We are a consumer brand that sells electronics kits to beginners and schools and has them made under contract.
We want a small two-wheeled robot car that follows a black line, sold as a kit that the buyer solders and puts together.

1. Volume: 50,000 kits a year.
2. Cost: no more than 3 US dollars for each packed kit, with tooling spread over the first two years.
3. It follows a black line 15 to 20 mm wide on white paper in ordinary room light. The user can adjust it to the room with a screwdriver. No computer or program is needed.
4. On fresh cells it advances along the line by at least 3 m a minute. A freely running wheel never rolls faster than 0.25 m/s, so that children can watch it steer.
5. It runs at 3 V from two AA cells (IEC R6, up to 14.5 mm across and 50.5 mm long), which the user buys and changes without tools.
6. With cells fitted it is no larger than 120 mm long, 100 mm wide and 60 mm high.
7. It weighs no more than 120 g without cells, for postage.
8. Apart from the points it runs on, everything stays at least 4 mm above the track, because mats have folds.
9. A child will hold a wheel while it is driven. Ten seconds of that must not damage the drive.
10. The user has a soldering iron, side cutters, pliers and a cross-head screwdriver. No two joints that the user solders are closer than 1.5 mm between centres. Parts that heat spoils easily should be spared the iron where possible.
11. A stray solder bridge must not overheat the cells, and the kit must work again once the bridge is removed.

**Design reasoning**

## What the mat and the cells ask for

Two AA cells weigh 46 g, so a car at the mass limit weighs about 165 g ready to run. I aim for 150 g, or 1.5 N.

The simplest steering drives one wheel at a time and pivots about the other. The middle of the car then moves at half the wheel's speed. Three metres a minute needs at least 0.1 m/s at the driven wheel, and the cap is 0.25 m/s. On a 39 mm wheel that is 49 to 122 rpm.

The running load is small. With about a third of the weight on a sliding foot at a friction of 0.3, the wheel pushes 0.15 N, or 0.003 N m at 19.5 mm radius. I allow 0.005 N m. The hard case is the held wheel, which takes the motor's full stalled torque.

## Fitting the car into 100 mm and 3 dollars

| Choice | Option | Sized at the limits | Result |
|---|---|---|---|
| Chassis | Circuit board carries everything | No extra piece | Taken |
| | Moulded tray with a board on it | 100 x 60 x 2 mm of ABS adds 12.6 g and a mould | Uses most of the mass margin and costs more |
| Motors | Along the car, with a right-angle gear | 85 mm over the hub screws | Taken |
| | Across the car, end to end | Per side: motor 27, shaft 10, wall 1.3, wheel and screw 13.1; 103 mm in all | Too wide |
| Reduction | Gears, 1:48.3 | 89 rpm | Taken |
| | 2 mm motor shaft rubbing on the tyre | 4,300 x 2 / 39 = 220 rpm, 0.45 m/s | Too fast |
| Control | Dual comparator | One 8-pin chip | Taken |
| | Microcontroller | Has to be programmed at the factory | Adds a production step and gives nothing the brief asks for |

The cost aim also decides on copper on one side only, and on one gear motor design for both sides, with the left one turned over.

## Reading the line

Two photoresistors look down 61.5 mm ahead of the axle, 20 mm apart, with a lamp ahead of each. Each cell is 5.1 mm across the car. Its inner edge is therefore 7.45 mm from the middle, at the edge of a centred 15 mm line. A 20 mm line covers half of each cell equally. Any drift unbalances the pair.

The two halves of an LM393 compare the cells in opposite senses, and each switches one motor through a PNP transistor. A 100 ohm base resistor would pass (3.0 - 0.8 - 0.3) / 100 = 19 mA, but the chip is only sure to sink 6 mA. Two trimmers on top balance the cells to the room.

## From 4,300 to 89 rpm on two axes

A bought 130-size motor gives 4,300 rpm free and 2 mN m stalled. Its 9-tooth pinion turns a 24-tooth crown gear. Three spur pairs follow: 17:28, 12:33 and 9:36.

At module 0.5 each spur pair has 45 teeth, so all share a centre distance of 11.25 mm. All but the motor pinion then runs on one 2 mm steel pin and the output shaft. The largest gear is 18.8 mm across in a room 20 mm high, inside a gearbox 22.4 mm high.

At 73% estimated efficiency the stalled wheel gets 0.002 x 48.3 x 0.73 = 0.07 N m, over ten times the running need. A tyre carries about 0.5 N, so on the track it slips long before the motor stalls.

With the wheel held, the last pinion sees 0.07 / 0.009 = 7.8 N. On 2 mm of face width with a form factor of 0.3, that is 7.8 / (2 x 0.5 x 0.3) = 26 MPa, or 39 MPa with 1.5 for the notch at the root. Acetal yields at about 60 MPa.

The output shaft runs in greased bores in the housing. At these loads separate bearings would only add cost.

## Wheels, foot and board height

The tyre is a bought 29 x 3 mm silicone O-ring. On a 33.3 mm groove bottom it stretches 13% and measures 39 mm outside. Two flats on the shaft carry the torque and one screw holds the wheel on.

The axle is 19.5 mm up. Half the gearbox (11.2 mm) and 1 mm of foam tape put the board's underside at 31.7 mm and its top at 33.3 mm. An M5 x 30 screw from the top ends 3.3 mm above the floor, inside a cap nut whose dome slides on the track. That makes a third foot from three standard parts.

## Materials and processes at 50,000 kits

| Piece | Material | Process | What it asks of the shape |
|---|---|---|---|
| Board | FR4, 1.6 mm | Etched, drilled, routed | Rounded corners |
| Gearbox halves | ABS | Injection moulding | 1 degree of draft, parting through the motor's axis |
| Five gears | Acetal | Injection moulding | Taper in the two longest bores, rounded roots on the spur teeth |
| Motor strap | TPU | Injection moulding | Slides for the eyes |
| Wheel | ABS | Injection moulding | Two slides for the groove |
| Battery holder | ABS | Injection moulding | Windows under the lips, two end slides |
| Two springs | Spring steel, nickel-plated | Wire coiling | One continuous wire each |
| Pads | Double-sided foam | Die cutting | Flat shapes |

Bought: motors, tyres, gear pins, screws, nuts, eyelets and all circuit parts.

## Switch, fuse and wires

The car draws about 0.35 A running and 0.9 A with a motor stalled. The latching switch is rated at 0.5 A a pole, so both poles work in parallel. The last to open still breaks the whole 0.9 A, so a switch for 1 A a pole must replace it. The switch lies in the negative lead behind a 1.1 A resettable fuse.

The fuse is soldered at the factory between the holder's negative contact and its lead, ahead of every joint the user makes. On the board, a bridge across the battery pads would bypass it: two fresh cells of about 0.3 ohm each would give 3 / 0.6 = 5 A and heat themselves with 15 W. With the fuse's 0.2 ohm in the way the bridge draws 3 / 0.8 = 3.8 A, above the 2.2 A that trips it. The tripped fuse takes about 1.5 W, so about 0.56 A still flows at 3 - 0.56 x 0.6 = 2.66 V and leaves 0.19 W in the cells. It stands on its own lead 1.5 mm behind the holder, clear of the ABS, and adds some handwork to the holder's cost.

A flyback diode for each motor is to come fitted on the copper side; it isn't in the model yet. Everything the user solders to the board has leads through holes.

The holder's red lead runs along the board's edge and the black one starts at the fuse. Both drop through a 3 mm hole in the tail before reaching their pads. The motor leads loop round the end caps. No wire crosses a moving joint.

## Order of building and repair

Gearboxes arrive greased and closed, and the holder arrives with its contacts riveted and its fuse soldered on.

1. Fit the resistors, socket, transistors, trimmers, red lamps, capacitors and switch from above and solder them underneath.
2. Tape the holder down, solder its leads and fit the foot.
3. Solder the photoresistors and floor lamps from below.
4. Screw the wheels on, solder the drives' wires and tape the drives under the board.
5. Plug in the comparator, which never meets the iron.

To replace a motor, the user peels the drive off its tape, unsolders its wires, takes off the strap and draws the motor out of its cradle, pinion and all.

## Check against the brief

| Need | Verdict |
|---|---|
| 1 Volume | Met: every made piece has a volume process |
| 2 Cost | Not costed: quotes for parts, moulds and packing are needed before release; served by the board as chassis, one copper layer, one gear motor design and plain plastic bearings |
| 3 Line and room light | To be tested on printed tracks |
| 4 Speed | Free wheel 0.18 m/s, or 0.20 m/s at a fresh 3.3 V, met under 0.25 m/s; advance about 0.08 m/s or 4.8 m a minute by calculation, to be tested |
| 5 Cells | Met for cells 13.9 to 14.5 mm across and up to 50.5 mm long, which leave the spring 3 mm (solid at 2.4 mm); open for thinner ones, held only by their spring |
| 6 Size | Met: 104.5 x 85 x 50.4 mm with the largest cells, within 120 x 100 x 60 mm |
| 7 Mass | Met by estimate: 104 g of 120 g |
| 8 Clearance | Met: lowest apart from the wheels and foot are the floor lamps, set at 5.5 mm against 4 mm; the user does this by hand, so the kit must gain a spacer |
| 9 Held wheel | Gears met at 39 of 60 MPa; motor met, as 2.4 W for 10 s warms its 1.8 g of copper by 35 K on average, and the one coil of three that takes two thirds of the heat by about 70 K, which its enamel stands; transistor heating to be tested |
| 10 Soldering | Met: closest joints 2 mm apart (limit 1.5 mm), chip in a socket |
| 11 Solder bridge | By calculation a bridge across the battery pads trips the fuse at 3.8 A; to be tested there and elsewhere, also with bridges that draw too little to trip it, and for the tripped fuse's heat on the holder and to the touch. Across a motor's pads the fuse holds 1.1 A while the transistor, good for about 1 W, can take 1.1 x (3 - 1.1 x 0.8) = 2.3 W: each motor needs a driver that shuts off at a short and recovers |

Weak spots still open, to be mended or put to the buyer:

- The fuse passes the 0.9 A stall current, so it does not protect a stalled motor or its transistor. At 0.8 A the transistor needs a gain of 133 on 6 mA and may not switch fully on, so a driver stage must be added.
- The fuse stands bare beside the cells. Tripped, it can pass 100 °C and burn a finger, so the kit's instructions must tell the user to keep off it, take the cells out and let it cool before looking for the bridge. It also needs a vented guard.
- The switch is 27 mm behind the axle. An estimated 2.5 N push gives 68 N mm against about 32 N mm from the car's weight, so the user must hold the car while pressing, unless the switch moves ahead of the axle.
- Cells under about 13.9 mm across are held only by the spring; the lips must be reshaped to catch them.
- The drives hang on foam tape. The car's weight presses it, but rough handling can peel it; a screwed clamp would prevent that.
- The pinion and pin press fits are only 0.04 and 0.03 mm, so those bores need close moulding control.
- The photoresistors contain cadmium, which blocks sale where that is restricted; phototransistors must replace them there.

design.py (build123d, millimetres) builds the pieces and their assembly, and ends with product, the parts list, where each made piece names the folder of its shop programs. Its other words: bodies: what moves as one, the first standing still; joins: how the copies of a body hold; joints: a tree, each at 0 in the pose drawn; holds_by: the pair that keeps a setting, or hand, or load; stops: copies that meet at the end of a range; couples: gears, screws, belts and cables; rolls: how it runs on the floor; cables: drawn only; order: each copy with the way it comes from, and how far; show: about six seconds of the product at work; set: formed after fitting; along: threaded on before the wire is fixed; carries: the load of its use; yearly: how many are made in a year; spec: the ratings, loads, sizes and flows of such a product; drives: what moves each axis. Part 1 of 2:

FILE: design.py
"""Line-following car. x forward, y left, z up; the origin is on the floor under the axle."""

from collections import namedtuple
from math import acos, asin, atan2, cos, degrees, hypot, pi, radians, sin, tan

from build123d import *


SIDES = (-1, 1)  # right (copies -1), left (copies -2)
DRAFT, FINE_DRAFT = 1, 0.6
CENTRE = [(0, 0)]
ON_FLOOR = (Align.CENTER, Align.CENTER, Align.MIN)

# Chassis board
BOARD_T, MASK = 1.6, "#12788f"
NOSE_X, NOSE_R, NOSE_SWEEP = 73.5, 55, 44.5
EAR_R, NOTCH_X, NOTCH_R = 3.3, 52.5, 4.5
WAIST_Y = 29.3
TAIL_X, TAIL_STEP_X, TAIL_Y = -31, -16, 35.5
TAIL_R, STEP_R = 1.5, 3
SKID_X, SKID_HOLE = 65, 5.3
SPARE_HOLE_AT, SPARE_HOLE_D = (36.5, 23.5), 3
WIRE_HOLE_AT = (-18.5, -30.5)
TOOLING_HOLE_AT, TOOLING_HOLE_D = (-27.5, 33), 1.5

# Places of the circuit's parts on the left half; the right half mirrors them
CORNER_LAMP_AT = (58.8, 31.5)
FLOOR_LAMP_AT = (68.2, 10)
PHOTOCELL_AT = (61.5, 10)
CAPACITOR_AT = (66.3, 17.3)
TRANSISTOR_AT = (43.5, 7)
TRIMMER_AT = (-21.7, 21.5)
PULL_UP_AT, SENSE_RESISTOR_AT = (52, 7.5), (55.8, 7.5)
CORNER_RESISTOR_AT, FLOOR_RESISTOR_AT = (56, 20.5), (59.6, 20.5)
BASE_RESISTOR_X = (38, 33)
BASE_OHMS = 100
CHIP_X, SWITCH_X = -13, -27
MOTOR_PADS_AT, BATTERY_PADS_AT = (49.5, 26), (-25.5, -27.8)
DIODE_AT = (49.5, 23)
GRID, RESISTOR_PITCH, DIP_ROWS = 2.54, 7.62, 7.62  # DIP-8 to JEDEC MS-001
CAPACITOR_PITCH, PHOTOCELL_PITCH, TRIMMER_PITCH, WIRE_PITCH = 2, 3.4, 5, 4.2
SWITCH_PITCH, SWITCH_ROWS = 2.5, 5.4
LEAD_D, LEAD_OUT = 0.5, 1  # leads are clipped this far past the board
LEAD_END = -BOARD_T - LEAD_OUT
LEAD_HOLE, LAMP_HOLE, TRIMMER_HOLE, WIRE_PAD_HOLE = 0.8, 0.9, 1, 0.85

# Bought circuit parts
RESISTOR_L, RESISTOR_D = 6, 2.4
LAMP_D, LAMP_H, LAMP_FLANGE, LAMP_LEAD_IN = 5, 8.6, 5.8, 3.5
LAMP_FLAG_W, LAMP_FLAG_H = 1.6, 1.5  # anvil and post, cast into the lens
PHOTOCELL_HEAD_D, PHOTOCELL_HEAD_T = 0.9, 0.4  # the leads' heads in the sensing face
FLOOR_LAMP_TIP, PHOTOCELL_FACE = 5.5, 6  # above the floor
PHOTOCELL_D, PHOTOCELL_FLATS, PHOTOCELL_T = 5.1, 4.3, 2
CAPACITOR_D, CAPACITOR_H, SLEEVE_T = 5.2, 11.2, 0.15
TRANSISTOR_D, TRANSISTOR_H, TRANSISTOR_FLAT, TRANSISTOR_LIFT = 4.8, 4.6, 1.3, 3.2
TRIMMER_W, TRIMMER_LIFT, TRIMMER_BASE_T, TRIMMER_KNOB_D, TRIMMER_KNOB_T = 6.4, 4, 2.3, 5.8, 1.8
SOCKET_W, SOCKET_H, CHIP_L, CHIP_W, CHIP_T, CHIP_LIFT = 10.1, 4, 9.3, 6.4, 3.3, 0.4
SWITCH_W, SWITCH_BASE_H, SWITCH_H, PLUNGER_TOP, PLUNGER_STROKE = 8, 3, 8.6, 14, 2
PLUNGER_W, SWITCH_WALL = 4, 0.8

# Gearbox, in its own frame: x forward, z along the output shaft toward the wheel, parting at z = 0
BOX_H, BOX_HALF_W, BOX_FRONT, BOX_WALL = 22.4, 9.3, 26, 1.2
BOX_REAR = -BOX_H / 2
BOX_CORNER_R, ROOM_DEPTH, FRONT_WALL = 4, 8, 1.4
CRADLE_END, CRADLE_R, CRADLE_FLAT = 38.5, 11.1, 8.7
TAB_L, TAB_W, TAB_T, TAB_HOLE = 5, 5, 1.5, 2.4
MOUNT_AT, MOUNT_HOLE = (20.2, 8.6), 3.1  # passes an M3 screw at its narrowest
CASE_SCREW_AT, CASE_SCREW_SEAT, KEYHOLE_NECK = (22.6, 6), 6.8, 2.2
PEG_AT, PEG_D, PEG_L = (-8.3, 8.3), 1.6, 2.4
CORING_AT, CORING_D, CORING_DEPTH = (24.1, 9.4), 1.6, 5.6
NUB_D, NUB_H, COLLAR_D, COLLAR_H = 4.2, 1.8, 7.6, 0.7
HOOK_X, HOOK_L, HOOK_W, HOOK_GAP, HOOK_H, HOOK_NOSE = 31, 2.4, 5, 1.4, 2.4, 1.2
STRAP_T, STRAP_W, RING_D, RING_T = 1, 9.5, 14, 1.6
EYE_FROM, EYE_TO, EYE_W, EYE_T = 28.8, 35.5, 12, 1.3
STRAP_PULL = 0.6  # each leg lies taut and is moulded this much short; at 7.5 N/mm the two hold the motor home with 9 N
SCREW_D, SCREW_HEAD_D, SCREW_CLEAR, SCREW_PILOT = 2.2, 4.2, 2.4, 1.75  # ST2.2 tapping screws
HUB_SCREW_L, CASE_SCREW_L = 7, 13
RUN, PIN_RUN, SLIP = 0.2, 0.1, 0.1  # play on the diameter: moulding running in moulding, gear on the ground pin, seats that don't turn
PINION_PRESS, PIN_PRESS = 0.04, 0.03  # 2% strain in the acetal pinion, 1.5% in the pin's ABS seat

# Gear train, 9:24, 17:28, 12:33, 9:36 = 1:48.3
# The teeth are long: with all the bearings' play taken up, each mesh keeps a contact ratio over 1.1.
# Teeth, pin, journals and thrust faces get 0.2 g of PAO grease for plastics, friction 0.08, before the halves are closed
MODULE, PRESSURE_ANGLE, THINNING, ROOT_ROUND = 0.5, 20, 0.04, 0.15
Gear = namedtuple("Gear", "teeth shift tip_r root_r")
MOTOR_PINION, CROWN_TEETH = Gear(9, 0.4, 2.9, 1.75), 24
CROWN_PINION, IDLER_WHEEL = Gear(17, 0.1, 4.85, 3.55), Gear(28, -0.1, 7.55, 6.25)
IDLER_PINION, SECOND_WHEEL = Gear(12, 0.45, 3.7, 2.45), Gear(33, -0.45, 8.7, 7.45)
SECOND_PINION, OUTPUT_WHEEL = Gear(9, 0.5, 2.9, 1.75), Gear(36, -0.5, 9.4, 8.25)
PIN_X = MODULE * (CROWN_PINION.teeth + IDLER_WHEEL.teeth) / 2
PIN_D, PIN_L, JOURNAL_D = 2, 18, 3.2
SEAT_FLOOR, INNER_THRUST, OUTER_THRUST, END_FLOAT = -8.4, -6.8, 7.6, 0.1
STACK_BOTTOM, STACK_TOP = INNER_THRUST + END_FLOAT, OUTER_THRUST - END_FLOAT
# Two spigots stand on the inner half: one grips the pin, the other centres the idler until the journal is through it
SPIGOT_D, SPIGOT_TOP, SPIGOT_PLAY, THRUST_D = 4.8, -5.2, 0.5, 7.2
RECESS_TOP = SPIGOT_TOP + 0.3
CROWN_BACK, CROWN_ROOT, CROWN_TIP, CROWN_LAND = -4.2, -3, -1.85, 0.15
CROWN_RADII = (5.75, 6.1, 6.5, 7.1)  # the teeth's sections, from their inner end to their outer; the rim passes the idler's hub by 0.3
SECOND_BOTTOM, SECOND_TOP = 3.4, 5.1
OUTPUT_BOTTOM, OUTPUT_TOP = SECOND_TOP + 2 * END_FLOAT, STACK_TOP - 0.2
FLATS_FROM = BOX_HALF_W + COLLAR_H + 0.3
PINION_L = 4.8
SHAFT_D, SHAFT_FLATS, SHAFT_END = 5.4, 3.7, 19

# Motor, frame size 130: z along the shaft from the front face, y toward the tags
MOTOR_D, MOTOR_FLATS, MOTOR_L, CAN_L, CAN_T = 20, 15, 25, 20, 0.6
MOTOR_BOSS_D, MOTOR_BOSS_L, CAP_BOSS_D, CAP_BOSS_L = 6, 1.6, 10, 2
CAN_R, CAP_R, CAN_TAB_W, CAN_NOTCH_W = 0.9, 2, 2.4, 3.8
MOTOR_SHAFT_D, MOTOR_SHAFT_OUT, MOTOR_SHAFT_L = 2, 10, 38
KNURL_L, KNURL_TEETH = 4, 10  # straight knurl on the shaft's end
STACK_D, STACK_FROM, STACK_TO = 12.8, -4.5, -13.5
COMMUTATOR_D, BRUSH_Z, BRUSH_W, BRUSH_T = 3.6, -21.5, 2, 0.2
TAG_X, TAG_END = 5.8, 10
MOTOR_X = BOX_FRONT + (MOTOR_FLATS / 2 - CAN_R) * tan(radians(DRAFT))  # the can bears on the drafted front wall
MOTOR_END = MOTOR_X + MOTOR_L

# Wheel and tyre
WHEEL_D, RIM_W, RIM_BORE, WEB_T = 36, 4.4, 30.4, 1.5
RECESS_D, RECESS_DEPTH = 27, 0.3
HUB_D, HUB_H = 7.6, 6.3
SOCKET_DEPTH = 4.7
BOSS_D, BOSS_HOLE, BOSS_RADII, RIB_T = 3.9, 1.8, (5, 10), 1
GROOVE_D, GROOVE_W = 33.3, 3  # for an O-ring 29 x 3, ISO 3601
TYRE_CORD = 2.85  # stretched by 13% the ring thins to this, and pulls itself to the groove's bottom with 3 N of hoop tension
TYRE_D = GROOVE_D + 2 * TYRE_CORD
WHEEL_ANGLE = 30

# Holder for two IEC R6 (AA) cells, 14.5 x 50.5 at most: x across the cells, y along them
HOLDER_X, HOLDER_L, HOLDER_W, HOLDER_H = 13.8, 58, 32, 14
END_WALL, END_R, FLOOR_T, SIDE_H, KEEL_H, KEEL_T = 1.5, 4.5, 1.1, 7.5, 3.5, 1.3
CELL_R, CELL_X = 7.3, 7.4
CELL_Z = FLOOR_T + CELL_R
# Between lip and neighbour a cell of 14 is caught by 0.2 and one of 14.5 by 1.3, which strains the lip 1.6%
LIP_FROM, LIP_TO, LIP_TIP, LIP_REACH = 8, 21.5, 13, 12.5
LIP_FOOT = CELL_X + CELL_R + 0.1
LIP_R = hypot(LIP_FOOT - LIP_REACH, LIP_TIP - CELL_Z) ** 2 / (2 * (LIP_FOOT - LIP_REACH))
LIP_CORNER_R, LIP_BLEND_R = 2, 1.5
FLOOR_HOLE, LEAD_WAY_AT, LEAD_WAY_D = 2.5, (3.3, 3.8), 2.2
EYELET_D, EYELET_HEAD_D, EYELET_HEAD_T, EYELET_T = 3, 5.2, 0.9, 0.3
# The fuse stands behind the holder; its leads are placed from the minus eyelet's axis, the first for the eyelet, the second for the black wire
FUSE_W, FUSE_T, FUSE_L, FUSE_LEAD_D, FUSE_LEAD_IN = 8.9, 3, 12, 0.8, 2
FUSE_LEADS, FUSE_DROP, FUSE_FROM, FUSE_LEAD_OUT = (-11.9, -17), 1.7, 1.5, 1.6
SPRING_MATERIAL = "spring steel"
SPRING_WIRE, SPRING_EYE_R, SPRING_PITCH = 0.6, 1.85, 2.7
# Wire moves: (straight length) or (angle, radius, pitch)
SPRING_COILS = [(120, SPRING_EYE_R, 0), (80, 3.05, 0), (100, 3.05, 3),
                *[(180, 4.15 - 0.2 * k, SPRING_PITCH) for k in range(7)], (180, 2.75, 0.8)]
PLAIN_SPRING = [(150, SPRING_EYE_R, 0), *SPRING_COILS]
LINK_SPRING = [(135, SPRING_EYE_R, 0), (135, SPRING_EYE_R, 0), (2 * CELL_X,), *SPRING_COILS]

# Double-sided foam pads
MOTOR_PAD, MOTOR_PAD_X = (28, 18, 1), 11.5
HOLDER_PAD = (30, 41, 1.5)
PAD_R = 0.5

# Heights and places in the car
AXLE_Z = TYRE_D / 2
MOTOR_Y = 20
BOARD_Z = AXLE_Z + BOX_H / 2 + MOTOR_PAD[2]
TOP_Z = BOARD_Z + BOARD_T
HOLDER_Z = TOP_Z + HOLDER_PAD[2]
SKID_D, SKID_L, NUT_H, CAP_NUT_H, NUT_FLATS = 5, 30, 4.7, 10, 8  # M5
WIRE_D = 1.2


def both(at):
    """A place on the left half and its mirror image, the right one first."""
    return [(at[0], side * at[1]) for side in SIDES]


def pair(at, dx=0, dy=0):
    """Two places about a centre, dx and dy apart."""
    return [(at[0] + k * dx / 2, at[1] + k * dy / 2) for k in (-1, 1)]


RESISTORS = [*both(PULL_UP_AT), *both(FLOOR_RESISTOR_AT), *both(SENSE_RESISTOR_AT),
             *[(x, 0) for x in BASE_RESISTOR_X], *both(CORNER_RESISTOR_AT)]  # R3 to R12
DIP_PINS = [(k * GRID, side * DIP_ROWS / 2) for side in SIDES for k in (-1.5, -0.5, 0.5, 1.5)]
SWITCH_PINS = [(row * SWITCH_ROWS / 2, k * SWITCH_PITCH) for row in (-1, 1) for k in (1, 0, -1)]
TRIMMER_PINS = [(-TRIMMER_PITCH / 2, -TRIMMER_PITCH / 2), (TRIMMER_PITCH / 2, -TRIMMER_PITCH / 2), (0, TRIMMER_PITCH / 2)]
LEAD_HOLES = {
    LEAD_HOLE: [*[p for at in RESISTORS for p in pair(at, dy=RESISTOR_PITCH)],
                *[p for at in both(CAPACITOR_AT) for p in pair(at, dx=CAPACITOR_PITCH)],
                *[p for at in both(PHOTOCELL_AT) for p in pair(at, dy=PHOTOCELL_PITCH)],
                *[p for at in both(TRANSISTOR_AT) for p in (at, *pair(at, dx=2 * GRID))],
                *[(CHIP_X + x, y) for x, y in DIP_PINS], *[(SWITCH_X + x, y) for x, y in SWITCH_PINS]],
    LAMP_HOLE: [*[p for at in both(CORNER_LAMP_AT) for p in pair(at, dy=GRID)],
                *[p for at in both(FLOOR_LAMP_AT) for p in pair(at, dx=GRID)]],
    TRIMMER_HOLE: [p for x, y in TRIMMER_PINS for p in both((TRIMMER_AT[0] + x, TRIMMER_AT[1] + y))],
    WIRE_PAD_HOLE: [p for at in (*both(MOTOR_PADS_AT), BATTERY_PADS_AT) for p in pair(at, dx=WIRE_PITCH)],
}
PLAIN_HOLES = {SKID_HOLE: [(SKID_X, 0)], SPARE_HOLE_D: [*both(SPARE_HOLE_AT), WIRE_HOLE_AT],
               FLOOR_HOLE: pair((HOLDER_X, 0), dx=2 * CELL_X), TOOLING_HOLE_D: [TOOLING_HOLE_AT]}


# Features that many pieces use

def post(places, d, z0, z1, mode=Mode.ADD, draft=0):
    """Round posts or holes along z, d across at z0 and narrowing toward z1 by the draft."""
    far = d / 2 - abs(z1 - z0) * tan(radians(draft))
    with Locations(*[(x, y, min(z0, z1)) for x, y in places]):
        if draft:
            Cone(*((d / 2, far) if z1 > z0 else (far, d / 2)), abs(z1 - z0), align=ON_FLOOR, mode=mode)
        else:
            Cylinder(d / 2, abs(z1 - z0), align=ON_FLOOR, mode=mode)


def waisted_hole(places, d, z, top):
    """Holes from 0 to top that are d across at z, where the pins of core and cavity meet."""
    for end in (0, top):
        post(places, d, z, end, Mode.SUBTRACT, -FINE_DRAFT)


def funnel(places, d, z, way, size=0.3):
    """The lead-in of holes that start at z and run up (way 1) or down (way -1)."""
    post(places, d + 2 * size, z, z + way * size, Mode.SUBTRACT, 45)


def block(x, y, z, mode=Mode.ADD):
    """A box between the pairs of limits."""
    with Locations((sum(x) / 2, sum(y) / 2, sum(z) / 2)):
        Box(abs(x[1] - x[0]), abs(y[1] - y[0]), abs(z[1] - z[0]), mode=mode)


def flatted(d, flats, z=0):
    """A circle with two flats that face y."""
    with BuildSketch(Plane.XY.offset(z)) as outline:
        Circle(d / 2)
        Rectangle(d + 1, flats, mode=Mode.INTERSECT)
    return outline.sketch


def base_radius(gear):
    return MODULE * gear.teeth / 2 * cos(radians(PRESSURE_ANGLE))


def half_tooth(gear, r):
    """Half the angle, in radians, that an involute tooth fills at a radius."""
    angle, involute = radians(PRESSURE_ANGLE), lambda a: tan(a) - a
    thickness = MODULE * (pi / 2 + 2 * gear.shift * tan(angle)) - THINNING
    return thickness / (MODULE * gear.teeth) + involute(angle) - involute(acos(min(base_radius(gear) / r, 1)))


def spur(gear, z, tooth_at=0, gap_at=None):
    """An involute gear's outline with round roots at height z; a tooth, or else a gap, lies at the given angle."""
    step, toe_r = 360 / gear.teeth, gear.root_r + ROOT_ROUND
    phase, foot_r = tooth_at if gap_at is None else gap_at + step / 2, max(base_radius(gear), toe_r)
    half = lambda r: degrees(half_tooth(gear, r))
    polar = lambda r, a: (r * cos(radians(a)), r * sin(radians(a)))
    with BuildLine() as tooth:
        for way in (-1, 1):
            ThreePointArc(*[polar(r, way * half(r)) for r in (foot_r, (2 * foot_r + gear.tip_r) / 3, gear.tip_r)])
            if toe_r < foot_r:
                Line(polar(toe_r, way * half(foot_r)), polar(foot_r, way * half(foot_r)))
        Line(polar(gear.tip_r, -half(gear.tip_r)), polar(gear.tip_r, half(gear.tip_r)))
        ThreePointArc(polar(toe_r, half(foot_r)), polar(gear.root_r, step / 2), polar(toe_r, step - half(foot_r)))
    with BuildSketch(Plane.XY.offset(z)) as outline:
        add(Face(Wire([edge.rotate(Axis.Z, phase + k * step) for k in range(gear.teeth) for edge in tooth.edges()])))
    return outline.sketch


# Chassis

def make_board():
    ear = (NOSE_X - NOSE_R + NOSE_R * cos(radians(NOSE_SWEEP)), NOSE_R * sin(radians(NOSE_SWEEP)))
    corners = [(ear, EAR_R), ((NOTCH_X, WAIST_Y), NOTCH_R), ((TAIL_STEP_X, WAIST_Y), STEP_R),
               ((TAIL_STEP_X, TAIL_Y), TAIL_R), ((TAIL_X, TAIL_Y), TAIL_R)]
    with BuildPart() as board:
        with BuildSketch() as outline:
            with BuildLine():
                Polyline(*[at for at, _ in corners], *[(x, -y) for (x, y), _ in corners[::-1]])
                ThreePointArc((ear[0], -ear[1]), (NOSE_X, 0), ear)
            make_face()
            for at, radius in corners:
                fillet([outline.vertices().sort_by_distance((*p, 0))[0] for p in both(at)], radius)
        extrude(amount=BOARD_T)
        for d, places in (*PLAIN_HOLES.items(), *LEAD_HOLES.items()):
            post(places, d, 0, BOARD_T, Mode.SUBTRACT)
    return board.part


def make_pad(size):
    with BuildPart() as pad:
        with BuildSketch():
            RectangleRounded(size[0], size[1], PAD_R)
        extrude(amount=size[2])
    return pad.part


def make_motor_pad():
    return make_pad(MOTOR_PAD)


def make_holder_pad():
    return make_pad(HOLDER_PAD)


# Gearbox housing; each half has its parting face at z = 0 and its outside up

def cradle_section(radius, flat, x):
    """Half a motor's outline across x."""
    with BuildSketch(Plane.YZ.offset(x)) as outline:
        Circle(radius)
        Rectangle(3 * radius, flat, align=(Align.CENTER, Align.MIN), mode=Mode.INTERSECT)
    return outline.sketch


def drafted_slab(x0, x1, width, z0, z1):
    """A block that narrows from z0 to z1 by the draft."""
    with BuildPart() as slab:
        with BuildSketch(Plane.XY.offset(z0)):
            with Locations(((x0 + x1) / 2, 0)):
                Rectangle(x1 - x0, width)
        extrude(amount=z1 - z0, taper=DRAFT)
    return slab.part


def gear_room():
    """The hollow for the gears, less the corner posts."""
    rear, front, half = BOX_REAR + BOX_WALL, BOX_FRONT - FRONT_WALL, BOX_H / 2 - BOX_WALL
    with BuildPart() as room:
        add(drafted_slab(rear, front, 2 * half, 0, ROOM_DEPTH))
        post(both(PEG_AT), PEG_D + 2.2, ROOM_DEPTH, 0, Mode.SUBTRACT, DRAFT)
        post(both(MOUNT_AT), MOUNT_HOLE + 2.2, ROOM_DEPTH, 0, Mode.SUBTRACT, DRAFT)
        post(both(CASE_SCREW_AT), SCREW_HEAD_D + 2, ROOM_DEPTH, 0, Mode.SUBTRACT, DRAFT)
        for side in SIDES:
            block((rear - 1, PEG_AT[0]), (side * PEG_AT[1], side * BOX_H), (0, ROOM_DEPTH), Mode.SUBTRACT)
            block((MOUNT_AT[0], front + 1), (side * CASE_SCREW_AT[1], side * BOX_H), (0, ROOM_DEPTH), Mode.SUBTRACT)
    return room.solids().sort_by(SortBy.VOLUME)[-1]


def motor_room():
    with BuildPart() as room:
        extrude(cradle_section(MOTOR_D / 2 + SLIP, MOTOR_FLATS / 2 + SLIP, BOX_FRONT), amount=MOTOR_L)
        add(drafted_slab(BOX_FRONT, MOTOR_END, 2 * BOX_H, 0, BOX_HALF_W), mode=Mode.INTERSECT)
    return room.part


def hook_window():
    """Open from inside, for the steel that forms the underside of the hook's nose."""
    return drafted_slab(HOOK_X - HOOK_NOSE - 0.3, HOOK_X, HOOK_W + 0.4, MOTOR_FLATS / 2, CRADLE_FLAT + HOOK_GAP)


def housing_half():
    """What the two halves have in common."""
    with BuildPart() as cradle:
        extrude(cradle_section(CRADLE_R, CRADLE_FLAT, BOX_FRONT - FRONT_WALL), amount=MOTOR_L)
        add(drafted_slab(0, CRADLE_END, 2 * BOX_H, 0, BOX_HALF_W), mode=Mode.INTERSECT)
    with BuildPart() as half:
        with BuildSketch() as outline:
            with Locations(((BOX_REAR + BOX_FRONT) / 2, 0)):
                Rectangle(BOX_FRONT - BOX_REAR, BOX_H)
            fillet(outline.vertices().group_by(Axis.X)[0], BOX_CORNER_R)
        extrude(amount=BOX_HALF_W, taper=DRAFT)
        fillet(half.edges().group_by(Axis.Z)[-1], 0.7)
        add(cradle.part)
        with BuildSketch():  # tab
            with Locations((BOX_REAR - TAB_L / 2 + 0.5, 0)):
                RectangleRounded(TAB_L + 1, TAB_W, 0.5)
        extrude(amount=TAB_T, taper=DRAFT)
        with BuildSketch(Plane.XZ) as hook:  # for the strap, with a ramp in front
            top = CRADLE_FLAT + HOOK_H
            Polygon((HOOK_X - HOOK_NOSE, CRADLE_FLAT), (HOOK_X + HOOK_L, CRADLE_FLAT), (HOOK_X + HOOK_L / 2, top), (HOOK_X - HOOK_NOSE, top), align=None)
            fillet(hook.vertices().group_by(Axis.Y)[-1].sort_by(Axis.X)[-1], 1.2)
            fillet(hook.vertices().group_by(Axis.Y)[-1].sort_by(Axis.X)[0], 0.4)
        extrude(amount=HOOK_W / 2, both=True)
        add([gear_room(), motor_room(), hook_window()], mode=Mode.SUBTRACT)
        with BuildSketch(Plane.YZ.offset(BOX_FRONT)):  # seat of the motor's boss
            Circle((MOTOR_BOSS_D + SLIP) / 2)
        extrude(amount=FRONT_WALL + 0.3, both=True, mode=Mode.SUBTRACT)
        post([(BOX_REAR - TAB_L / 2, 0)], TAB_HOLE, 0, TAB_T, Mode.SUBTRACT)
        waisted_hole(both(MOUNT_AT), MOUNT_HOLE, CASE_SCREW_SEAT, BOX_HALF_W)
    return half.part


def journal_at(z):
    """The diameter of the output gear's drafted journal at a height."""
    return JOURNAL_D - 2 * (OUTPUT_BOTTOM - z) * tan(radians(FINE_DRAFT))


def make_inner_half():
    pin = [(PIN_X, 0)]
    with BuildPart() as half:
        add(housing_half())
        post(CENTRE + pin, THRUST_D, ROOM_DEPTH, -INNER_THRUST, draft=DRAFT)
        post(CENTRE + pin, SPIGOT_D, -INNER_THRUST, -SPIGOT_TOP, draft=3)
        for at, d, draft, lead_in in ((CENTRE, journal_at(SPIGOT_TOP) + RUN, FINE_DRAFT, 0.3), (pin, PIN_D - PIN_PRESS, 0, 0.4)):  # blind seats
            post(at, d, -SPIGOT_TOP, -SEAT_FLOOR, Mode.SUBTRACT, draft)
            funnel(at, d, -SPIGOT_TOP, 1, lead_in)
        post(both(CORING_AT), CORING_D, CORING_DEPTH, 0, Mode.SUBTRACT, -FINE_DRAFT)
        post(both(CASE_SCREW_AT), SCREW_PILOT, 0, ROOM_DEPTH, Mode.SUBTRACT)
        funnel(both(CASE_SCREW_AT), SCREW_PILOT, 0, 1)
        post(both(PEG_AT), PEG_D + 0.2, 0, ROOM_DEPTH, Mode.SUBTRACT, FINE_DRAFT)
    return half.part


def make_outer_half():
    pin = [(PIN_X, 0)]
    with BuildPart() as half:
        add(housing_half())
        post(CENTRE, COLLAR_D, OUTER_THRUST, BOX_HALF_W + COLLAR_H)
        post(CENTRE, SHAFT_D + RUN, OUTER_THRUST, BOX_HALF_W + COLLAR_H, Mode.SUBTRACT)
        funnel(CENTRE, SHAFT_D + RUN, OUTER_THRUST, 1)
        post(pin, NUB_D, OUTER_THRUST, BOX_HALF_W + NUB_H)
        fillet(half.edges().group_by(Axis.Z)[-1], 0.5)
        post(pin, PIN_D + SLIP, OUTER_THRUST, SEAT_FLOOR + PIN_L + 0.3, Mode.SUBTRACT)
        funnel(pin, PIN_D + SLIP, OUTER_THRUST, 1, 0.4)
        waisted_hole(both(CORING_AT), CORING_D, CORING_DEPTH, BOX_HALF_W)
        post(both(CASE_SCREW_AT), SCREW_CLEAR, 0, BOX_HALF_W, Mode.SUBTRACT)
        post(both(CASE_SCREW_AT), SCREW_HEAD_D + 0.3, BOX_HALF_W, CASE_SCREW_SEAT, Mode.SUBTRACT, DRAFT)
        with BuildSketch(Plane.XY.offset(CASE_SCREW_SEAT)):  # a neck joins each counterbore to its mounting hole
            for screw, mount in zip(both(CASE_SCREW_AT), both(MOUNT_AT)):
                SlotCenterPoint((Vector(screw) + Vector(mount)) / 2, mount, KEYHOLE_NECK)
        extrude(amount=BOX_HALF_W - CASE_SCREW_SEAT, taper=-DRAFT, mode=Mode.SUBTRACT)
        post(both(PEG_AT), PEG_D, 0, -PEG_L)
        chamfer(half.edges().group_by(Axis.Z)[0], 0.3)
    return half.part


def strap_section(grow):
    """The taut path from the cradle's flats over the end cap's corners, seen along y and grown by so much."""
    run, fall = MOTOR_END - CAP_R - CRADLE_END, CRADLE_FLAT - MOTOR_FLATS / 2 + CAP_R
    lean = atan2(fall, run) - asin(CAP_R / hypot(run, fall))
    flat, knee, end = CRADLE_FLAT + grow, CRADLE_END + grow * tan(lean / 2), MOTOR_END + grow
    with BuildSketch(Plane.XZ) as outline:
        upper = [(EYE_FROM, flat), (knee, flat), (end, flat - (end - knee) * tan(lean))]
        Polygon(*[(x, -z) for x, z in upper], *upper[::-1], align=None)
        fillet(outline.vertices().group_by(Axis.X)[-1], CAP_R + grow)
    return outline.sketch


def make_strap():
    with BuildPart() as strap:
        extrude(strap_section(STRAP_T), amount=STRAP_W / 2, both=True)
        with BuildSketch() as eye:
            with Locations((EYE_FROM, 0)):
                Rectangle(CRADLE_END - 0.5 - EYE_FROM, EYE_W, align=(Align.MIN, Align.CENTER))
            fillet(eye.vertices(), 0.8)
        extrude(amount=CRADLE_FLAT + EYE_T, both=True)
        extrude(strap_section(0), amount=EYE_W, both=True, mode=Mode.SUBTRACT)
        with BuildSketch():  # eyes for the hooks
            with Locations((HOOK_X + STRAP_PULL, 0)):
                Rectangle(EYE_TO - HOOK_X - STRAP_PULL, HOOK_W + 0.6, align=(Align.MIN, Align.CENTER))
        extrude(amount=BOX_H, both=True, mode=Mode.SUBTRACT)
        with BuildSketch(Plane.YZ.offset(MOTOR_END)):  # a ring goes round the end cap's boss
            Circle(RING_D / 2)
        extrude(amount=RING_T)
        with BuildSketch(Plane.YZ.offset(MOTOR_END)):
            Circle((CAP_BOSS_D + SLIP) / 2)
        extrude(amount=RING_T, mode=Mode.SUBTRACT)
    return strap.part


# Gears, at their heights in the gearbox

def make_motor_pinion():
    with BuildPart() as gear:
        extrude(spur(MOTOR_PINION, 0), amount=PINION_L)
        post(CENTRE, MOTOR_SHAFT_D - PINION_PRESS, 0, PINION_L, Mode.SUBTRACT)
        funnel(CENTRE, MOTOR_SHAFT_D - PINION_PRESS, 0, 1)
    return gear.part


def crown_section(radius):
    """A crown tooth's corners at a radius: those of the rack that the motor pinion rolls on there."""
    roll_r = radius * MOTOR_PINION.teeth / CROWN_TEETH
    slope = tan(acos(base_radius(MOTOR_PINION) / roll_r))
    half = pi * radius / CROWN_TEETH - roll_r * half_tooth(MOTOR_PINION, roll_r) - THINNING
    tip = min(CROWN_TIP, (half - CROWN_LAND / 2) / slope - roll_r)
    return [(way * (half - (z + roll_r) * slope), z) for way, z in ((-1, CROWN_ROOT), (1, CROWN_ROOT), (1, tip), (-1, tip))]


def spigot_recess():
    """In a gear's underside; it stands clear of the spigot once the gear runs on its axle."""
    post(CENTRE, SPIGOT_D + SPIGOT_PLAY, STACK_BOTTOM, RECESS_TOP, Mode.SUBTRACT, 3)
    funnel(CENTRE, SPIGOT_D + SPIGOT_PLAY - 0.03, STACK_BOTTOM, 1)


def make_crown_gear():
    with BuildPart() as tooth:
        for radius in CROWN_RADII:
            with BuildSketch(Plane.YZ.offset(radius)):
                Polygon(*crown_section(radius), align=None)
        loft(ruled=True)
    with BuildPart() as gear:
        extrude(spur(CROWN_PINION, STACK_BOTTOM, tooth_at=180), amount=CROWN_BACK - STACK_BOTTOM)
        post(CENTRE, 2 * CROWN_RADII[-1] + 0.15, CROWN_BACK, CROWN_ROOT)
        with PolarLocations(0, CROWN_TEETH, 180 / CROWN_TEETH):
            add(tooth.part)
        post(CENTRE, PIN_D + 2.4, CROWN_ROOT, SECOND_BOTTOM - END_FLOAT, draft=DRAFT)
        post(CENTRE, PIN_D + 3.2, CROWN_ROOT, CROWN_ROOT + 0.5, draft=45)
        spigot_recess()
        post(CENTRE, PIN_D + PIN_RUN, RECESS_TOP, SECOND_BOTTOM, Mode.SUBTRACT)
        funnel(CENTRE, PIN_D + PIN_RUN, RECESS_TOP, 1)
    return gear.part


def make_idler_gear():
    wheel_top, pinion_top = CROWN_BACK - 0.4, SECOND_TOP + END_FLOAT
    hub_top, bore = SECOND_BOTTOM - 0.5, journal_at(pinion_top) + RUN
    with BuildPart() as gear:
        extrude(spur(IDLER_WHEEL, STACK_BOTTOM, gap_at=0), amount=wheel_top - STACK_BOTTOM)
        post(CENTRE, 2 * IDLER_PINION.tip_r + 0.2, wheel_top, hub_top, draft=FINE_DRAFT)
        extrude(spur(IDLER_PINION, hub_top), amount=pinion_top - hub_top)
        spigot_recess()
        post(CENTRE, bore, pinion_top, RECESS_TOP, Mode.SUBTRACT, FINE_DRAFT)
        funnel(CENTRE, bore - 0.02, pinion_top, -1)
    return gear.part


def make_second_gear():
    with BuildPart() as gear:
        extrude(spur(SECOND_WHEEL, SECOND_BOTTOM, gap_at=180), amount=SECOND_TOP - SECOND_BOTTOM)
        extrude(spur(SECOND_PINION, SECOND_TOP, tooth_at=180), amount=STACK_TOP - SECOND_TOP)
        post(CENTRE, PIN_D + PIN_RUN, SECOND_BOTTOM, STACK_TOP, Mode.SUBTRACT)
        funnel(CENTRE, PIN_D + PIN_RUN, SECOND_BOTTOM, 1)
    return gear.part


def make_output_gear():
    with BuildPart() as gear:
        post(CENTRE, JOURNAL_D, OUTPUT_BOTTOM, SEAT_FLOOR + 0.2, draft=FINE_DRAFT)
        extrude(spur(OUTPUT_WHEEL, OUTPUT_BOTTOM, gap_at=0), amount=OUTPUT_TOP - OUTPUT_BOTTOM)
        post(CENTRE, COLLAR_D, OUTPUT_TOP, STACK_TOP)
        post(CENTRE, SHAFT_D, STACK_TOP, FLATS_FROM)
        shoulders = gear.edges().filter_by(GeomType.CIRCLE).filter_by_position(Axis.Z, OUTPUT_BOTTOM - 0.01, STACK_TOP + 0.01)
        fillet([e for e in shoulders if e.is_closed and e.radius < COLLAR_D / 2 - 0.5], 0.3)  # roots of journal and shaft
        extrude(flatted(SHAFT_D, SHAFT_FLATS, FLATS_FROM), amount=SHAFT_END - FLATS_FROM, taper=FINE_DRAFT)
        chamfer(gear.edges().group_by(Axis.Z)[0] + gear.edges().group_by(Axis.Z)[-1], 0.3)
        post(CENTRE, SCREW_PILOT + 0.05, SHAFT_END, OUTPUT_TOP, Mode.SUBTRACT, FINE_DRAFT)
    return gear.part


# Wheel: the smooth face at z = 0, the ribs up

def make_wheel():
    bosses = [(r * cos(radians(a)), r * sin(radians(a))) for r in BOSS_RADII for a in range(0, 360, 90)]
    fit = SLIP - 2 * (SHAFT_END - SOCKET_DEPTH - FLATS_FROM) * tan(radians(FINE_DRAFT))  # the socket follows the shaft's draft
    with BuildPart() as wheel:
        post(CENTRE, WHEEL_D, 0, RIM_W)
        post(CENTRE, RIM_BORE, RIM_W, WEB_T, Mode.SUBTRACT, 3)
        fillet(wheel.edges().filter_by_position(Axis.Z, WEB_T - 0.01, WEB_T + 0.01), 0.6)
        post(CENTRE, RECESS_D, 0, RECESS_DEPTH, Mode.SUBTRACT, 30)
        with Locations((0, 0, RIM_W / 2)):  # groove for the tyre
            Torus((GROOVE_D + GROOVE_W) / 2, GROOVE_W / 2, mode=Mode.SUBTRACT)
        for turn in (0, 90):
            with BuildSketch(Plane.XY.offset(WEB_T)):
                Rectangle(RIM_BORE + 0.6, RIB_T, rotation=turn)
            extrude(amount=RIM_W - WEB_T - 0.3, taper=DRAFT / 2)
        post(bosses, BOSS_D, WEB_T, HUB_H, draft=DRAFT)
        post(CENTRE, HUB_D, WEB_T, HUB_H, draft=DRAFT)
        post(bosses, BOSS_HOLE, HUB_H, 0, Mode.SUBTRACT, FINE_DRAFT)
        extrude(flatted(SHAFT_D + fit, SHAFT_FLATS + fit), amount=SOCKET_DEPTH, taper=FINE_DRAFT, mode=Mode.SUBTRACT)
        extrude(flatted(SHAFT_D + fit + 1.2, SHAFT_FLATS + fit + 1.2), amount=RECESS_DEPTH + 0.4, taper=45, mode=Mode.SUBTRACT)
        post(CENTRE, SCREW_CLEAR, 0, HUB_H, Mode.SUBTRACT)
    return wheel.part


def make_tyre():
    """The O-ring as it lies stretched in its groove."""
    with BuildPart() as tyre:
        Torus((GROOVE_D + TYRE_CORD) / 2, TYRE_CORD / 2)
    return tyre.part


# Battery holder

def lip_cores():
    """The room under the four lips, open through the floor."""
    with BuildPart() as cores:
        with BuildSketch(Plane.XZ.offset(-LIP_FROM)):
            with BuildLine():
                Polyline((LIP_REACH, LIP_TIP), (LIP_REACH - 0.7, 0), (LIP_FOOT + 0.1, 0), (LIP_FOOT, CELL_Z))
                RadiusArc((LIP_FOOT, CELL_Z), (LIP_REACH, LIP_TIP), -LIP_R)
            make_face()
        extrude(amount=LIP_FROM - LIP_TO)
        mirror(about=Plane.YZ)
        mirror(about=Plane.XZ)
    return cores.part


def end_wall(z):
    """The end wall's thickness at a height."""
    return END_WALL + (CELL_Z - z) * tan(radians(FINE_DRAFT))


def trough_room():
    """Two troughs with a keel between them, open above the side walls."""
    wall = CELL_X + CELL_R
    with BuildPart() as room:
        with BuildSketch(Plane.XZ) as troughs:
            Polygon((KEEL_T / 2, FLOOR_T), (wall, FLOOR_T), (wall + 0.06, SIDE_H), (HOLDER_W, SIDE_H), (HOLDER_W, 2 * HOLDER_H),
                    (0, 2 * HOLDER_H), (0, KEEL_H), (KEEL_T / 2 - 0.1, KEEL_H), align=None)
            fillet(troughs.vertices().group_by(Axis.Y)[0].sort_by(Axis.X)[-1], 2)
            fillet(troughs.vertices().group_by(Axis.Y)[0].sort_by(Axis.X)[0], 1.5)
            mirror(about=Plane.YZ)
        extrude(amount=HOLDER_L / 2, both=True)
        with BuildSketch(Plane.YZ):
            foot, head = (HOLDER_L / 2 - end_wall(z) for z in (0, 2 * HOLDER_H))
            Polygon((-foot, 0), (foot, 0), (head, 2 * HOLDER_H), (-head, 2 * HOLDER_H), align=None)
        extrude(amount=HOLDER_W, both=True, mode=Mode.INTERSECT)
    return room.part


def make_holder():
    lean = tan(radians(DRAFT))
    inside, half_w = HOLDER_L / 2 - END_WALL, HOLDER_W / 2
    back, centre = half_w - CELL_Z * lean, LIP_FOOT - LIP_R
    with BuildPart() as lip:
        with BuildSketch(Plane.XZ):
            with Locations((centre, CELL_Z)):
                Circle(back - centre)
                Circle(LIP_R, mode=Mode.SUBTRACT)
            with Locations((LIP_REACH, CELL_Z)):
                Rectangle(HOLDER_W, HOLDER_H, align=(Align.MIN, Align.MIN), mode=Mode.INTERSECT)
            Polygon((LIP_FOOT + 0.01, SIDE_H), (half_w - SIDE_H * lean, SIDE_H), (back, CELL_Z), (LIP_FOOT, CELL_Z), align=None)
        extrude(amount=-HOLDER_L / 2)
        with BuildSketch(Plane.YZ) as face:  # round shoulders, and feet that blend into the side wall
            near, far = LIP_FROM - 2, LIP_TO + 2
            Polygon((near, 0), (far, 0), (far, SIDE_H), (LIP_TO - 0.2, SIDE_H), (LIP_TO - 0.9, HOLDER_H),
                    (LIP_FROM + 0.9, HOLDER_H), (LIP_FROM + 0.2, SIDE_H), (near, SIDE_H), align=None)
            fillet(face.vertices().group_by(Axis.Y)[1].sort_by(Axis.X)[1:3], LIP_BLEND_R)
            fillet(face.vertices().group_by(Axis.Y)[-1], LIP_CORNER_R)
        extrude(amount=HOLDER_W, mode=Mode.INTERSECT)
        mirror(about=Plane.YZ)
        mirror(about=Plane.XZ)
    with BuildPart() as holder:
        with BuildSketch(Plane.XZ) as end:
            Trapezoid(HOLDER_W, HOLDER_H, 90 - DRAFT, align=(Align.CENTER, Align.MIN))
            fillet(end.vertices().group_by(Axis.Y)[-1], END_R)
        extrude(amount=HOLDER_L / 2, both=True)
        fillet([e for e in holder.edges() if abs(e.center().Y) > inside and e.center().Z > 1], 0.5)
        add(trough_room(), mode=Mode.SUBTRACT)
        add(lip.part)
        add(lip_cores(), mode=Mode.SUBTRACT)  # windows under the lips
        post(pair((0, 0), dx=2 * CELL_X), FLOOR_HOLE, 0, FLOOR_T, Mode.SUBTRACT)
        for side in SIDES:  # a window under each contact, and a round dimple at each plus end
            for end in SIDES:
                block((side * CELL_X - 3, side * CELL_X + 3), (end * (inside - 3), end * (inside - 0.2)), (0, KEEL_H), Mode.SUBTRACT)
            post([(side * CELL_X, -side * 20)], 5, FLOOR_T - 0.15, KEEL_H, Mode.SUBTRACT)
        with BuildSketch(Plane.XZ):
            with Locations(*pair((0, CELL_Z), dx=2 * CELL_X)):
                Circle(EYELET_D / 2 + 0.05)
            with Locations(*pair((0, LEAD_WAY_AT[1]), dx=2 * LEAD_WAY_AT[0])):
                Circle(LEAD_WAY_D / 2)
        extrude(amount=HOLDER_L / 2, both=True, mode=Mode.SUBTRACT)
    return holder.part


def wire_start(moves):
    """Where a spring's wire begins, and its heading, so that its last eye lies about the z axis."""
    lead_in = moves[:-len(SPRING_COILS)]
    heading = -sum(move[0] for move in lead_in if len(move) > 1)
    back = sum(move[0] for move in lead_in if len(move) == 1)
    return Vector(SPRING_EYE_R * sin(radians(heading)) - back, -SPRING_EYE_R * cos(radians(heading)), SPRING_WIRE / 2), heading


def coiled(moves):
    at, heading = wire_start(moves)
    points = [at]
    for move in moves:
        ahead = Vector(1, 0, 0).rotate(Axis.Z, heading)
        if len(move) == 1:
            points += [at + ahead * k for k in range(1, round(move[0]))] + [at + ahead * move[0]]
        else:
            angle, radius, pitch = move
            arm, steps = ahead.rotate(Axis.Z, -90) * radius, round(angle / 20)
            points += [at - arm + arm.rotate(Axis.Z, a) + (0, 0, pitch * a / 360) for a in (angle * k / steps for k in range(1, steps + 1))]
            heading += angle
        at = points[-1]
    with BuildPart() as spring:
        with BuildLine():
            path = Spline(*points)
        with BuildSketch(Plane(path @ 0, z_dir=path % 0)):
            Circle(SPRING_WIRE / 2)
        sweep()
    return spring.part


def make_contact_spring():
    """Free, as it stands without a cell; the longest cell presses it to 3 mm with 7 N, and it is solid at 2.4."""
    return coiled(PLAIN_SPRING)


def make_link_spring():
    """Its tail joins the two cells in series."""
    return coiled(LINK_SPRING)


def make_eyelet(grip):
    """As set: the star at z = 0, the rolled head at z = grip."""
    with BuildPart() as eyelet:
        post(CENTRE, EYELET_HEAD_D, grip, grip + EYELET_HEAD_T)
        fillet(eyelet.edges().group_by(Axis.Z)[-1], 0.7)
        post(CENTRE, EYELET_D, -EYELET_T, grip)
        with BuildSketch():
            with PolarLocations(2, 6):
                RectangleRounded(2.2, 1.3, 0.3)
        extrude(amount=-EYELET_T)
        post(CENTRE, EYELET_D - 2 * EYELET_T, -EYELET_T, grip + EYELET_HEAD_T, Mode.SUBTRACT)
    return eyelet.part


# The bought 130 motor

def can_tabs():
    with BuildPart() as tabs:
        for side in SIDES:
            block((side * (MOTOR_D / 2 - 1.6), side * (MOTOR_D / 2 - 0.2)), (-CAN_TAB_W / 2, CAN_TAB_W / 2), (-CAN_L - 1.2, -CAN_L))
    return tabs.part


def make_motor_can():
    with BuildPart() as can:
        extrude(flatted(MOTOR_D, MOTOR_FLATS), amount=-CAN_L)
        fillet(can.edges().group_by(Axis.Z)[-1], CAN_R)
        post(CENTRE, MOTOR_BOSS_D, 0, MOTOR_BOSS_L)
        extrude(flatted(MOTOR_D - 2 * CAN_T, MOTOR_FLATS - 2 * CAN_T, -CAN_T), amount=-CAN_L, mode=Mode.SUBTRACT)
        post(CENTRE, MOTOR_BOSS_D - 2 * CAN_T, -CAN_T, MOTOR_BOSS_L, Mode.SUBTRACT)
        for side in SIDES:  # reliefs beside the tabs
            block((-MOTOR_D, MOTOR_D), (side * CAN_TAB_W / 2, side * CAN_NOTCH_W / 2), (-CAN_L, 1.2 - CAN_L), Mode.SUBTRACT)
        add(can_tabs())
    return can.part


def make_motor_bush():
    with BuildPart() as bush:
        post(CENTRE, MOTOR_BOSS_D - 2 * CAN_T, -CAN_T, MOTOR_BOSS_L)
        post(CENTRE, MOTOR_SHAFT_D + 0.04, -CAN_T, MOTOR_BOSS_L, Mode.SUBTRACT)
    return bush.part


def make_motor_magnet():
    with BuildPart() as magnet:
        with BuildSketch(Plane.XY.offset(STACK_FROM + 2)):
            Circle(MOTOR_D / 2 - CAN_T)
            Circle(STACK_D / 2 + 0.4, mode=Mode.SUBTRACT)
            Rectangle(MOTOR_D, 11, align=(Align.MIN, Align.CENTER), mode=Mode.INTERSECT)
        extrude(amount=STACK_TO - STACK_FROM - 4)
    return magnet.part


def make_motor_rotor():
    """Shaft, three-pole stack, thrust collar and commutator."""
    with BuildPart() as rotor:
        with BuildSketch(Plane.XY.offset(STACK_FROM)):
            Circle(STACK_D / 2)
            Circle(STACK_D / 2 - 1, mode=Mode.SUBTRACT)
            with PolarLocations(STACK_D / 2, 3, 60):
                Rectangle(4, 1.8, mode=Mode.SUBTRACT)
            with PolarLocations(STACK_D / 4 - 0.2, 3):
                Rectangle(STACK_D / 2 - 0.4, 1.8)
            Circle(2)
        extrude(amount=STACK_TO - STACK_FROM)
        post(CENTRE, MOTOR_SHAFT_D, MOTOR_SHAFT_OUT - MOTOR_SHAFT_L, MOTOR_SHAFT_OUT)
        chamfer(rotor.edges().group_by(Axis.Z)[0] + rotor.edges().group_by(Axis.Z)[-1], 0.2)
        with BuildSketch(Plane.XY.offset(MOTOR_SHAFT_OUT)):
            with PolarLocations(MOTOR_SHAFT_D / 2, KNURL_TEETH):
                Rectangle(0.18, 0.18, rotation=45)
        extrude(amount=-KNURL_L, mode=Mode.SUBTRACT)
        post(CENTRE, 3.2, STACK_FROM, -CAN_T - END_FLOAT)
        post(CENTRE, COMMUTATOR_D, STACK_TO, -MOTOR_L + 1.3)
    return rotor.part


def make_motor_winding():
    with BuildPart() as winding:
        with BuildSketch(Plane.YZ.offset(2.1)):
            with Locations((0, (STACK_FROM + STACK_TO) / 2)):
                RectangleRounded(5.6, STACK_FROM - STACK_TO + 3.8, 2)
                Rectangle(1.8, STACK_FROM - STACK_TO, mode=Mode.SUBTRACT)
        extrude(amount=2.4)
    return winding.part


def make_motor_brush():
    """A leaf from its solder tag to the commutator."""
    touch = COMMUTATOR_D / 2
    face = [(TAG_X, TAG_END), (TAG_X, 5), (touch, 1), (touch, -2)]
    with BuildPart() as brush:
        with BuildSketch(Plane.XY):
            Polygon(*face, *[(x + BRUSH_T, y) for x, y in face[::-1]], align=None)
        extrude(amount=BRUSH_W / 2, both=True)
        with BuildSketch(Plane.YZ):
            with Locations((TAG_END - 1, 0)):
                Circle(0.45)
        extrude(amount=MOTOR_D, mode=Mode.SUBTRACT)
    return brush.part


BRUSHES = [Pos(0, 0, BRUSH_Z) * Rot(0, turn, 0) for turn in (0, 180)]


def make_motor_cap():
    with BuildPart() as cap:
        extrude(flatted(MOTOR_D, MOTOR_FLATS, -CAN_L), amount=CAN_L - MOTOR_L)
        fillet(cap.edges().group_by(Axis.Z)[0], CAP_R)
        post(CENTRE, CAP_BOSS_D, -MOTOR_L, -MOTOR_L - CAP_BOSS_L)
        fillet(cap.edges().group_by(Axis.Z)[0], 0.6)
        extrude(flatted(MOTOR_D - 2 * CAN_T, MOTOR_FLATS - 2 * CAN_T, -CAN_L), amount=1.5)
        extrude(flatted(MOTOR_D - 5, MOTOR_FLATS - 3, -MOTOR_L + 1.2), amount=MOTOR_L, mode=Mode.SUBTRACT)
        post(CENTRE, MOTOR_SHAFT_D + 0.05, -MOTOR_L - CAP_BOSS_L, -CAN_L, Mode.SUBTRACT)
        block((-2.8, 2.8), (2.2, 3.2), (-MOTOR_L - CAP_BOSS_L, -CAN_L), Mode.SUBTRACT)  # vent
        for side in SIDES:  # notches for the can's tabs
            block((side * (MOTOR_D / 2 - 1.6), side * MOTOR_D), (-CAN_NOTCH_W / 2, CAN_NOTCH_W / 2), (-MOTOR_L, -CAN_L), Mode.SUBTRACT)
        add([place * make_motor_brush() for place in BRUSHES], mode=Mode.SUBTRACT)
    return cap.part


# Bought circuit parts; z = 0 is the board's top, unless a function says otherwise

def make_lead(z0, z1, d=LEAD_D):
    with BuildPart() as lead:
        post(CENTRE, d, z0, z1)
    return lead.part


def bent_lead(points, radius, d=LEAD_D):
    """A round lead through points in the xz plane."""
    with BuildPart() as lead:
        with BuildLine(Plane.XZ) as path:
            FilletPolyline(*points, radius=radius)
        with BuildSketch(Plane(path.line @ 0, z_dir=path.line % 0)):
            Circle(d / 2)
        sweep()
    return lead.part


def make_resistor():
    with BuildPart() as resistor:
        with BuildSketch(Plane.XY.offset(RESISTOR_D / 2)) as outline:
            end, r = RESISTOR_L / 2, RESISTOR_D / 2
            right = [(end, 0), (end, r), (end - 1.6, r), (end - 2, r - 0.2)]
            Polygon(*right, *[(-x, y) for x, y in right[::-1]], align=None)
            fillet([v for v in outline.vertices() if abs(v.X) == end and v.Y > 0], 0.8)
        revolve(axis=Axis((0, 0, RESISTOR_D / 2), (1, 0, 0)))
        add([Rot(0, 0, turn) * make_resistor_lead() for turn in (0, 180)], mode=Mode.SUBTRACT)
    return resistor.part


def make_resistor_lead():
    return bent_lead([(RESISTOR_L / 2 - 1, RESISTOR_D / 2), (RESISTOR_PITCH / 2, RESISTOR_D / 2), (RESISTOR_PITCH / 2, LEAD_END)], 0.6)


def make_fuse():
    """x from the minus eyelet's axis, z inward from the end wall's outer face."""
    middle = sum(FUSE_LEADS) / 2
    with BuildPart() as fuse:
        block((middle - FUSE_W / 2, middle + FUSE_W / 2), (-FUSE_T / 2, FUSE_T / 2), (FUSE_FROM, FUSE_FROM + FUSE_L))
        fillet(fuse.edges().filter_by(Axis.Y), 1)
        post([(x, 0) for x in FUSE_LEADS], FUSE_LEAD_D, FUSE_FROM, FUSE_FROM + FUSE_LEAD_IN, Mode.SUBTRACT)
    return fuse.part


def make_fuse_long_lead():
    """Round the holder's corner to the minus eyelet's star, in the fuse's frame."""
    x, z = FUSE_LEADS[0], -EYELET_T - FUSE_LEAD_D / 2
    return bent_lead([(x, FUSE_FROM + FUSE_LEAD_IN), (x, z), (0, z)], 1, FUSE_LEAD_D)


def make_lamp_lead(end):
    with BuildPart() as lead:
        post(CENTRE, LEAD_D, end, LAMP_LEAD_IN - LAMP_FLAG_H)
        with Locations((0, 0, LAMP_LEAD_IN - LAMP_FLAG_H / 2)):
            Box(LAMP_FLAG_W, 0.6, LAMP_FLAG_H)
    return lead.part


def make_photocell_lead(end):
    with BuildPart() as lead:
        post(CENTRE, LEAD_D, 0, end)
        post(CENTRE, PHOTOCELL_HEAD_D, 0, PHOTOCELL_HEAD_T)
    return lead.part


def make_lamp():
    """A 5 mm LED with its flange on z = 0."""
    with BuildPart() as lamp:
        with BuildSketch(Plane.XZ):
            with BuildLine():
                Polyline((0, LAMP_H), (0, 0), (LAMP_FLANGE / 2, 0), (LAMP_FLANGE / 2, 1), (LAMP_D / 2, 1), (LAMP_D / 2, LAMP_H - LAMP_D / 2))
                RadiusArc((LAMP_D / 2, LAMP_H - LAMP_D / 2), (0, LAMP_H), -LAMP_D / 2)
            make_face()
        revolve(axis=Axis.Z)
        block((LAMP_D / 2 + 0.05, LAMP_D), (-LAMP_D, LAMP_D), (0, 1), Mode.SUBTRACT)  # the flat marks the cathode
        add([Pos(at) * make_lamp_lead(0) for at in pair((0, 0), dx=GRID)], mode=Mode.SUBTRACT)
    return lamp.part


def make_photocell():
    """Its sensing face at z = 0."""
    with BuildPart() as cell:
        extrude(flatted(PHOTOCELL_D, PHOTOCELL_FLATS), amount=PHOTOCELL_T)
        fillet(cell.edges().group_by(Axis.Z)[0] + cell.edges().group_by(Axis.Z)[-1], 0.25)
        add([Pos(at) * make_photocell_lead(PHOTOCELL_T) for at in pair((0, 0), dx=PHOTOCELL_PITCH)], mode=Mode.SUBTRACT)
    return cell.part

def capacitor_body(inset):
    with BuildPart() as body:
        post(CENTRE, CAPACITOR_D - 2 * inset, inset, CAPACITOR_H - inset)
        fillet(body.edges().filter_by(GeomType.CIRCLE), 0.5 - inset)
        with Locations((0, 0, 1.8)):  # the crimp round the seal
            Torus(CAPACITOR_D / 2 + 0.3, 0.55 + inset, mode=Mode.SUBTRACT)
    return body.part


def make_capacitor():
    with BuildPart() as can:
        add(capacitor_body(SLEEVE_T))
        post(pair((0, 0), dx=CAPACITOR_PITCH), LEAD_D, LEAD_END, 1)
    return can.part


def make_capacitor_sleeve():
    with BuildPart() as sleeve:
        add(capacitor_body(0))
        add(capacitor_body(SLEEVE_T), mode=Mode.SUBTRACT)
        post(CENTRE, CAPACITOR_D - 1.4, 0, CAPACITOR_H, Mode.SUBTRACT)
    return sleeve.part


def make_transistor():
    """TO-92, its flat toward y."""
    with BuildPart() as body:
        post(CENTRE, TRANSISTOR_D, TRANSISTOR_LIFT, TRANSISTOR_LIFT + TRANSISTOR_H)
        block((-TRANSISTOR_D, TRANSISTOR_D), (TRANSISTOR_FLAT, TRANSISTOR_D), (0, 2 * TRANSISTOR_H), Mode.SUBTRACT)
        chamfer(body.edges().group_by(Axis.Z)[-1], 0.15)
        post([(k * GRID / 2, 0) for k in (-1, 0, 1)], LEAD_D, TRANSISTOR_LIFT, TRANSISTOR_LIFT + 1, Mode.SUBTRACT)
    return body.part


def make_transistor_leg():
    return bent_lead([(GRID / 2, TRANSISTOR_LIFT + 1), (GRID / 2, TRANSISTOR_LIFT - 0.6), (GRID, 0.5), (GRID, LEAD_END)], 0.8)


TRIMMER_TOP = TRIMMER_LIFT + TRIMMER_BASE_T
TRIMMER_LEGS = [Pos(x, y) * Rot(0, 0, 0 if y > 0 else 180) for x, y in TRIMMER_PINS]


def make_trimmer_leg():
    """A strip that stands on the board with its shoulders and clasps the base from +y."""
    with BuildPart() as leg:
        block((-0.35, 0.35), (-0.15, 0.15), (LEAD_END, 0))
        block((-0.7, 0.7), (-0.15, 0.15), (0, TRIMMER_LIFT))
        block((-0.7, 0.7), (-0.15, 1.3), (TRIMMER_LIFT - 0.3, TRIMMER_LIFT))
        block((-0.7, 0.7), (1, 1.3), (TRIMMER_LIFT, TRIMMER_LIFT + 1.2))
    return leg.part


def make_trimmer_base():
    """RM065, its wiper leg toward y."""
    with BuildPart() as base:
        with BuildSketch(Plane.XY.offset(TRIMMER_LIFT)) as outline:
            Rectangle(TRIMMER_W, TRIMMER_PITCH + 2)
            chamfer(outline.vertices().group_by(Axis.Y)[-1], 1.6)
        extrude(amount=TRIMMER_BASE_T)
        chamfer(base.edges().group_by(Axis.Z)[-1], 0.2)
        post(CENTRE, 2.1, TRIMMER_LIFT, TRIMMER_TOP, Mode.SUBTRACT)
    return base.part


def make_trimmer_knob():
    top = TRIMMER_TOP + TRIMMER_KNOB_T
    with BuildPart() as knob:
        post(CENTRE, TRIMMER_KNOB_D, TRIMMER_TOP, top)
        fillet(knob.edges().group_by(Axis.Z)[-1], 0.4)
        post(CENTRE, 2, TRIMMER_LIFT, TRIMMER_TOP)
        post(CENTRE, 3, TRIMMER_LIFT - 0.4, TRIMMER_LIFT)
        with BuildSketch(Plane.XY.offset(top)):  # cross slot
            Rectangle(3.8, 0.8)
            Rectangle(0.8, 2.2)
        extrude(amount=-1.2, mode=Mode.SUBTRACT)
    return knob.part


DIP_PLACES = [Pos(x, y) * Rot(0, 0, 0 if y > 0 else 180) for x, y in DIP_PINS]
CHIP_Z = SOCKET_H + CHIP_LIFT


def make_socket_contact():
    with BuildPart() as contact:
        post(CENTRE, LEAD_D, LEAD_END, 1)
        block((-0.75, 0.75), (-0.5, 0.5), (1, SOCKET_H - 0.4))
        block((-0.75, 0.75), (-0.1, 0.1), (1.5, SOCKET_H), Mode.SUBTRACT)  # jaws a little closer than the chip's leg
    return contact.part


def make_socket():
    with BuildPart() as socket:
        Box(SOCKET_W, SOCKET_W, SOCKET_H, align=ON_FLOOR)
        block((-SOCKET_W, SOCKET_W), (-2.3, 2.3), (SOCKET_H - 1, SOCKET_H), Mode.SUBTRACT)
        block((-3, 3), (-1.5, 1.5), (0, SOCKET_H), Mode.SUBTRACT)
        post([(SOCKET_W / 2, 0)], 2, 0, SOCKET_H, Mode.SUBTRACT)
        for x, y in DIP_PINS:
            block((x - 0.75, x + 0.75), (y - 0.5, y + 0.5), (1, SOCKET_H), Mode.SUBTRACT)
        post(DIP_PINS, LEAD_D, 0, 1, Mode.SUBTRACT)
    return socket.part
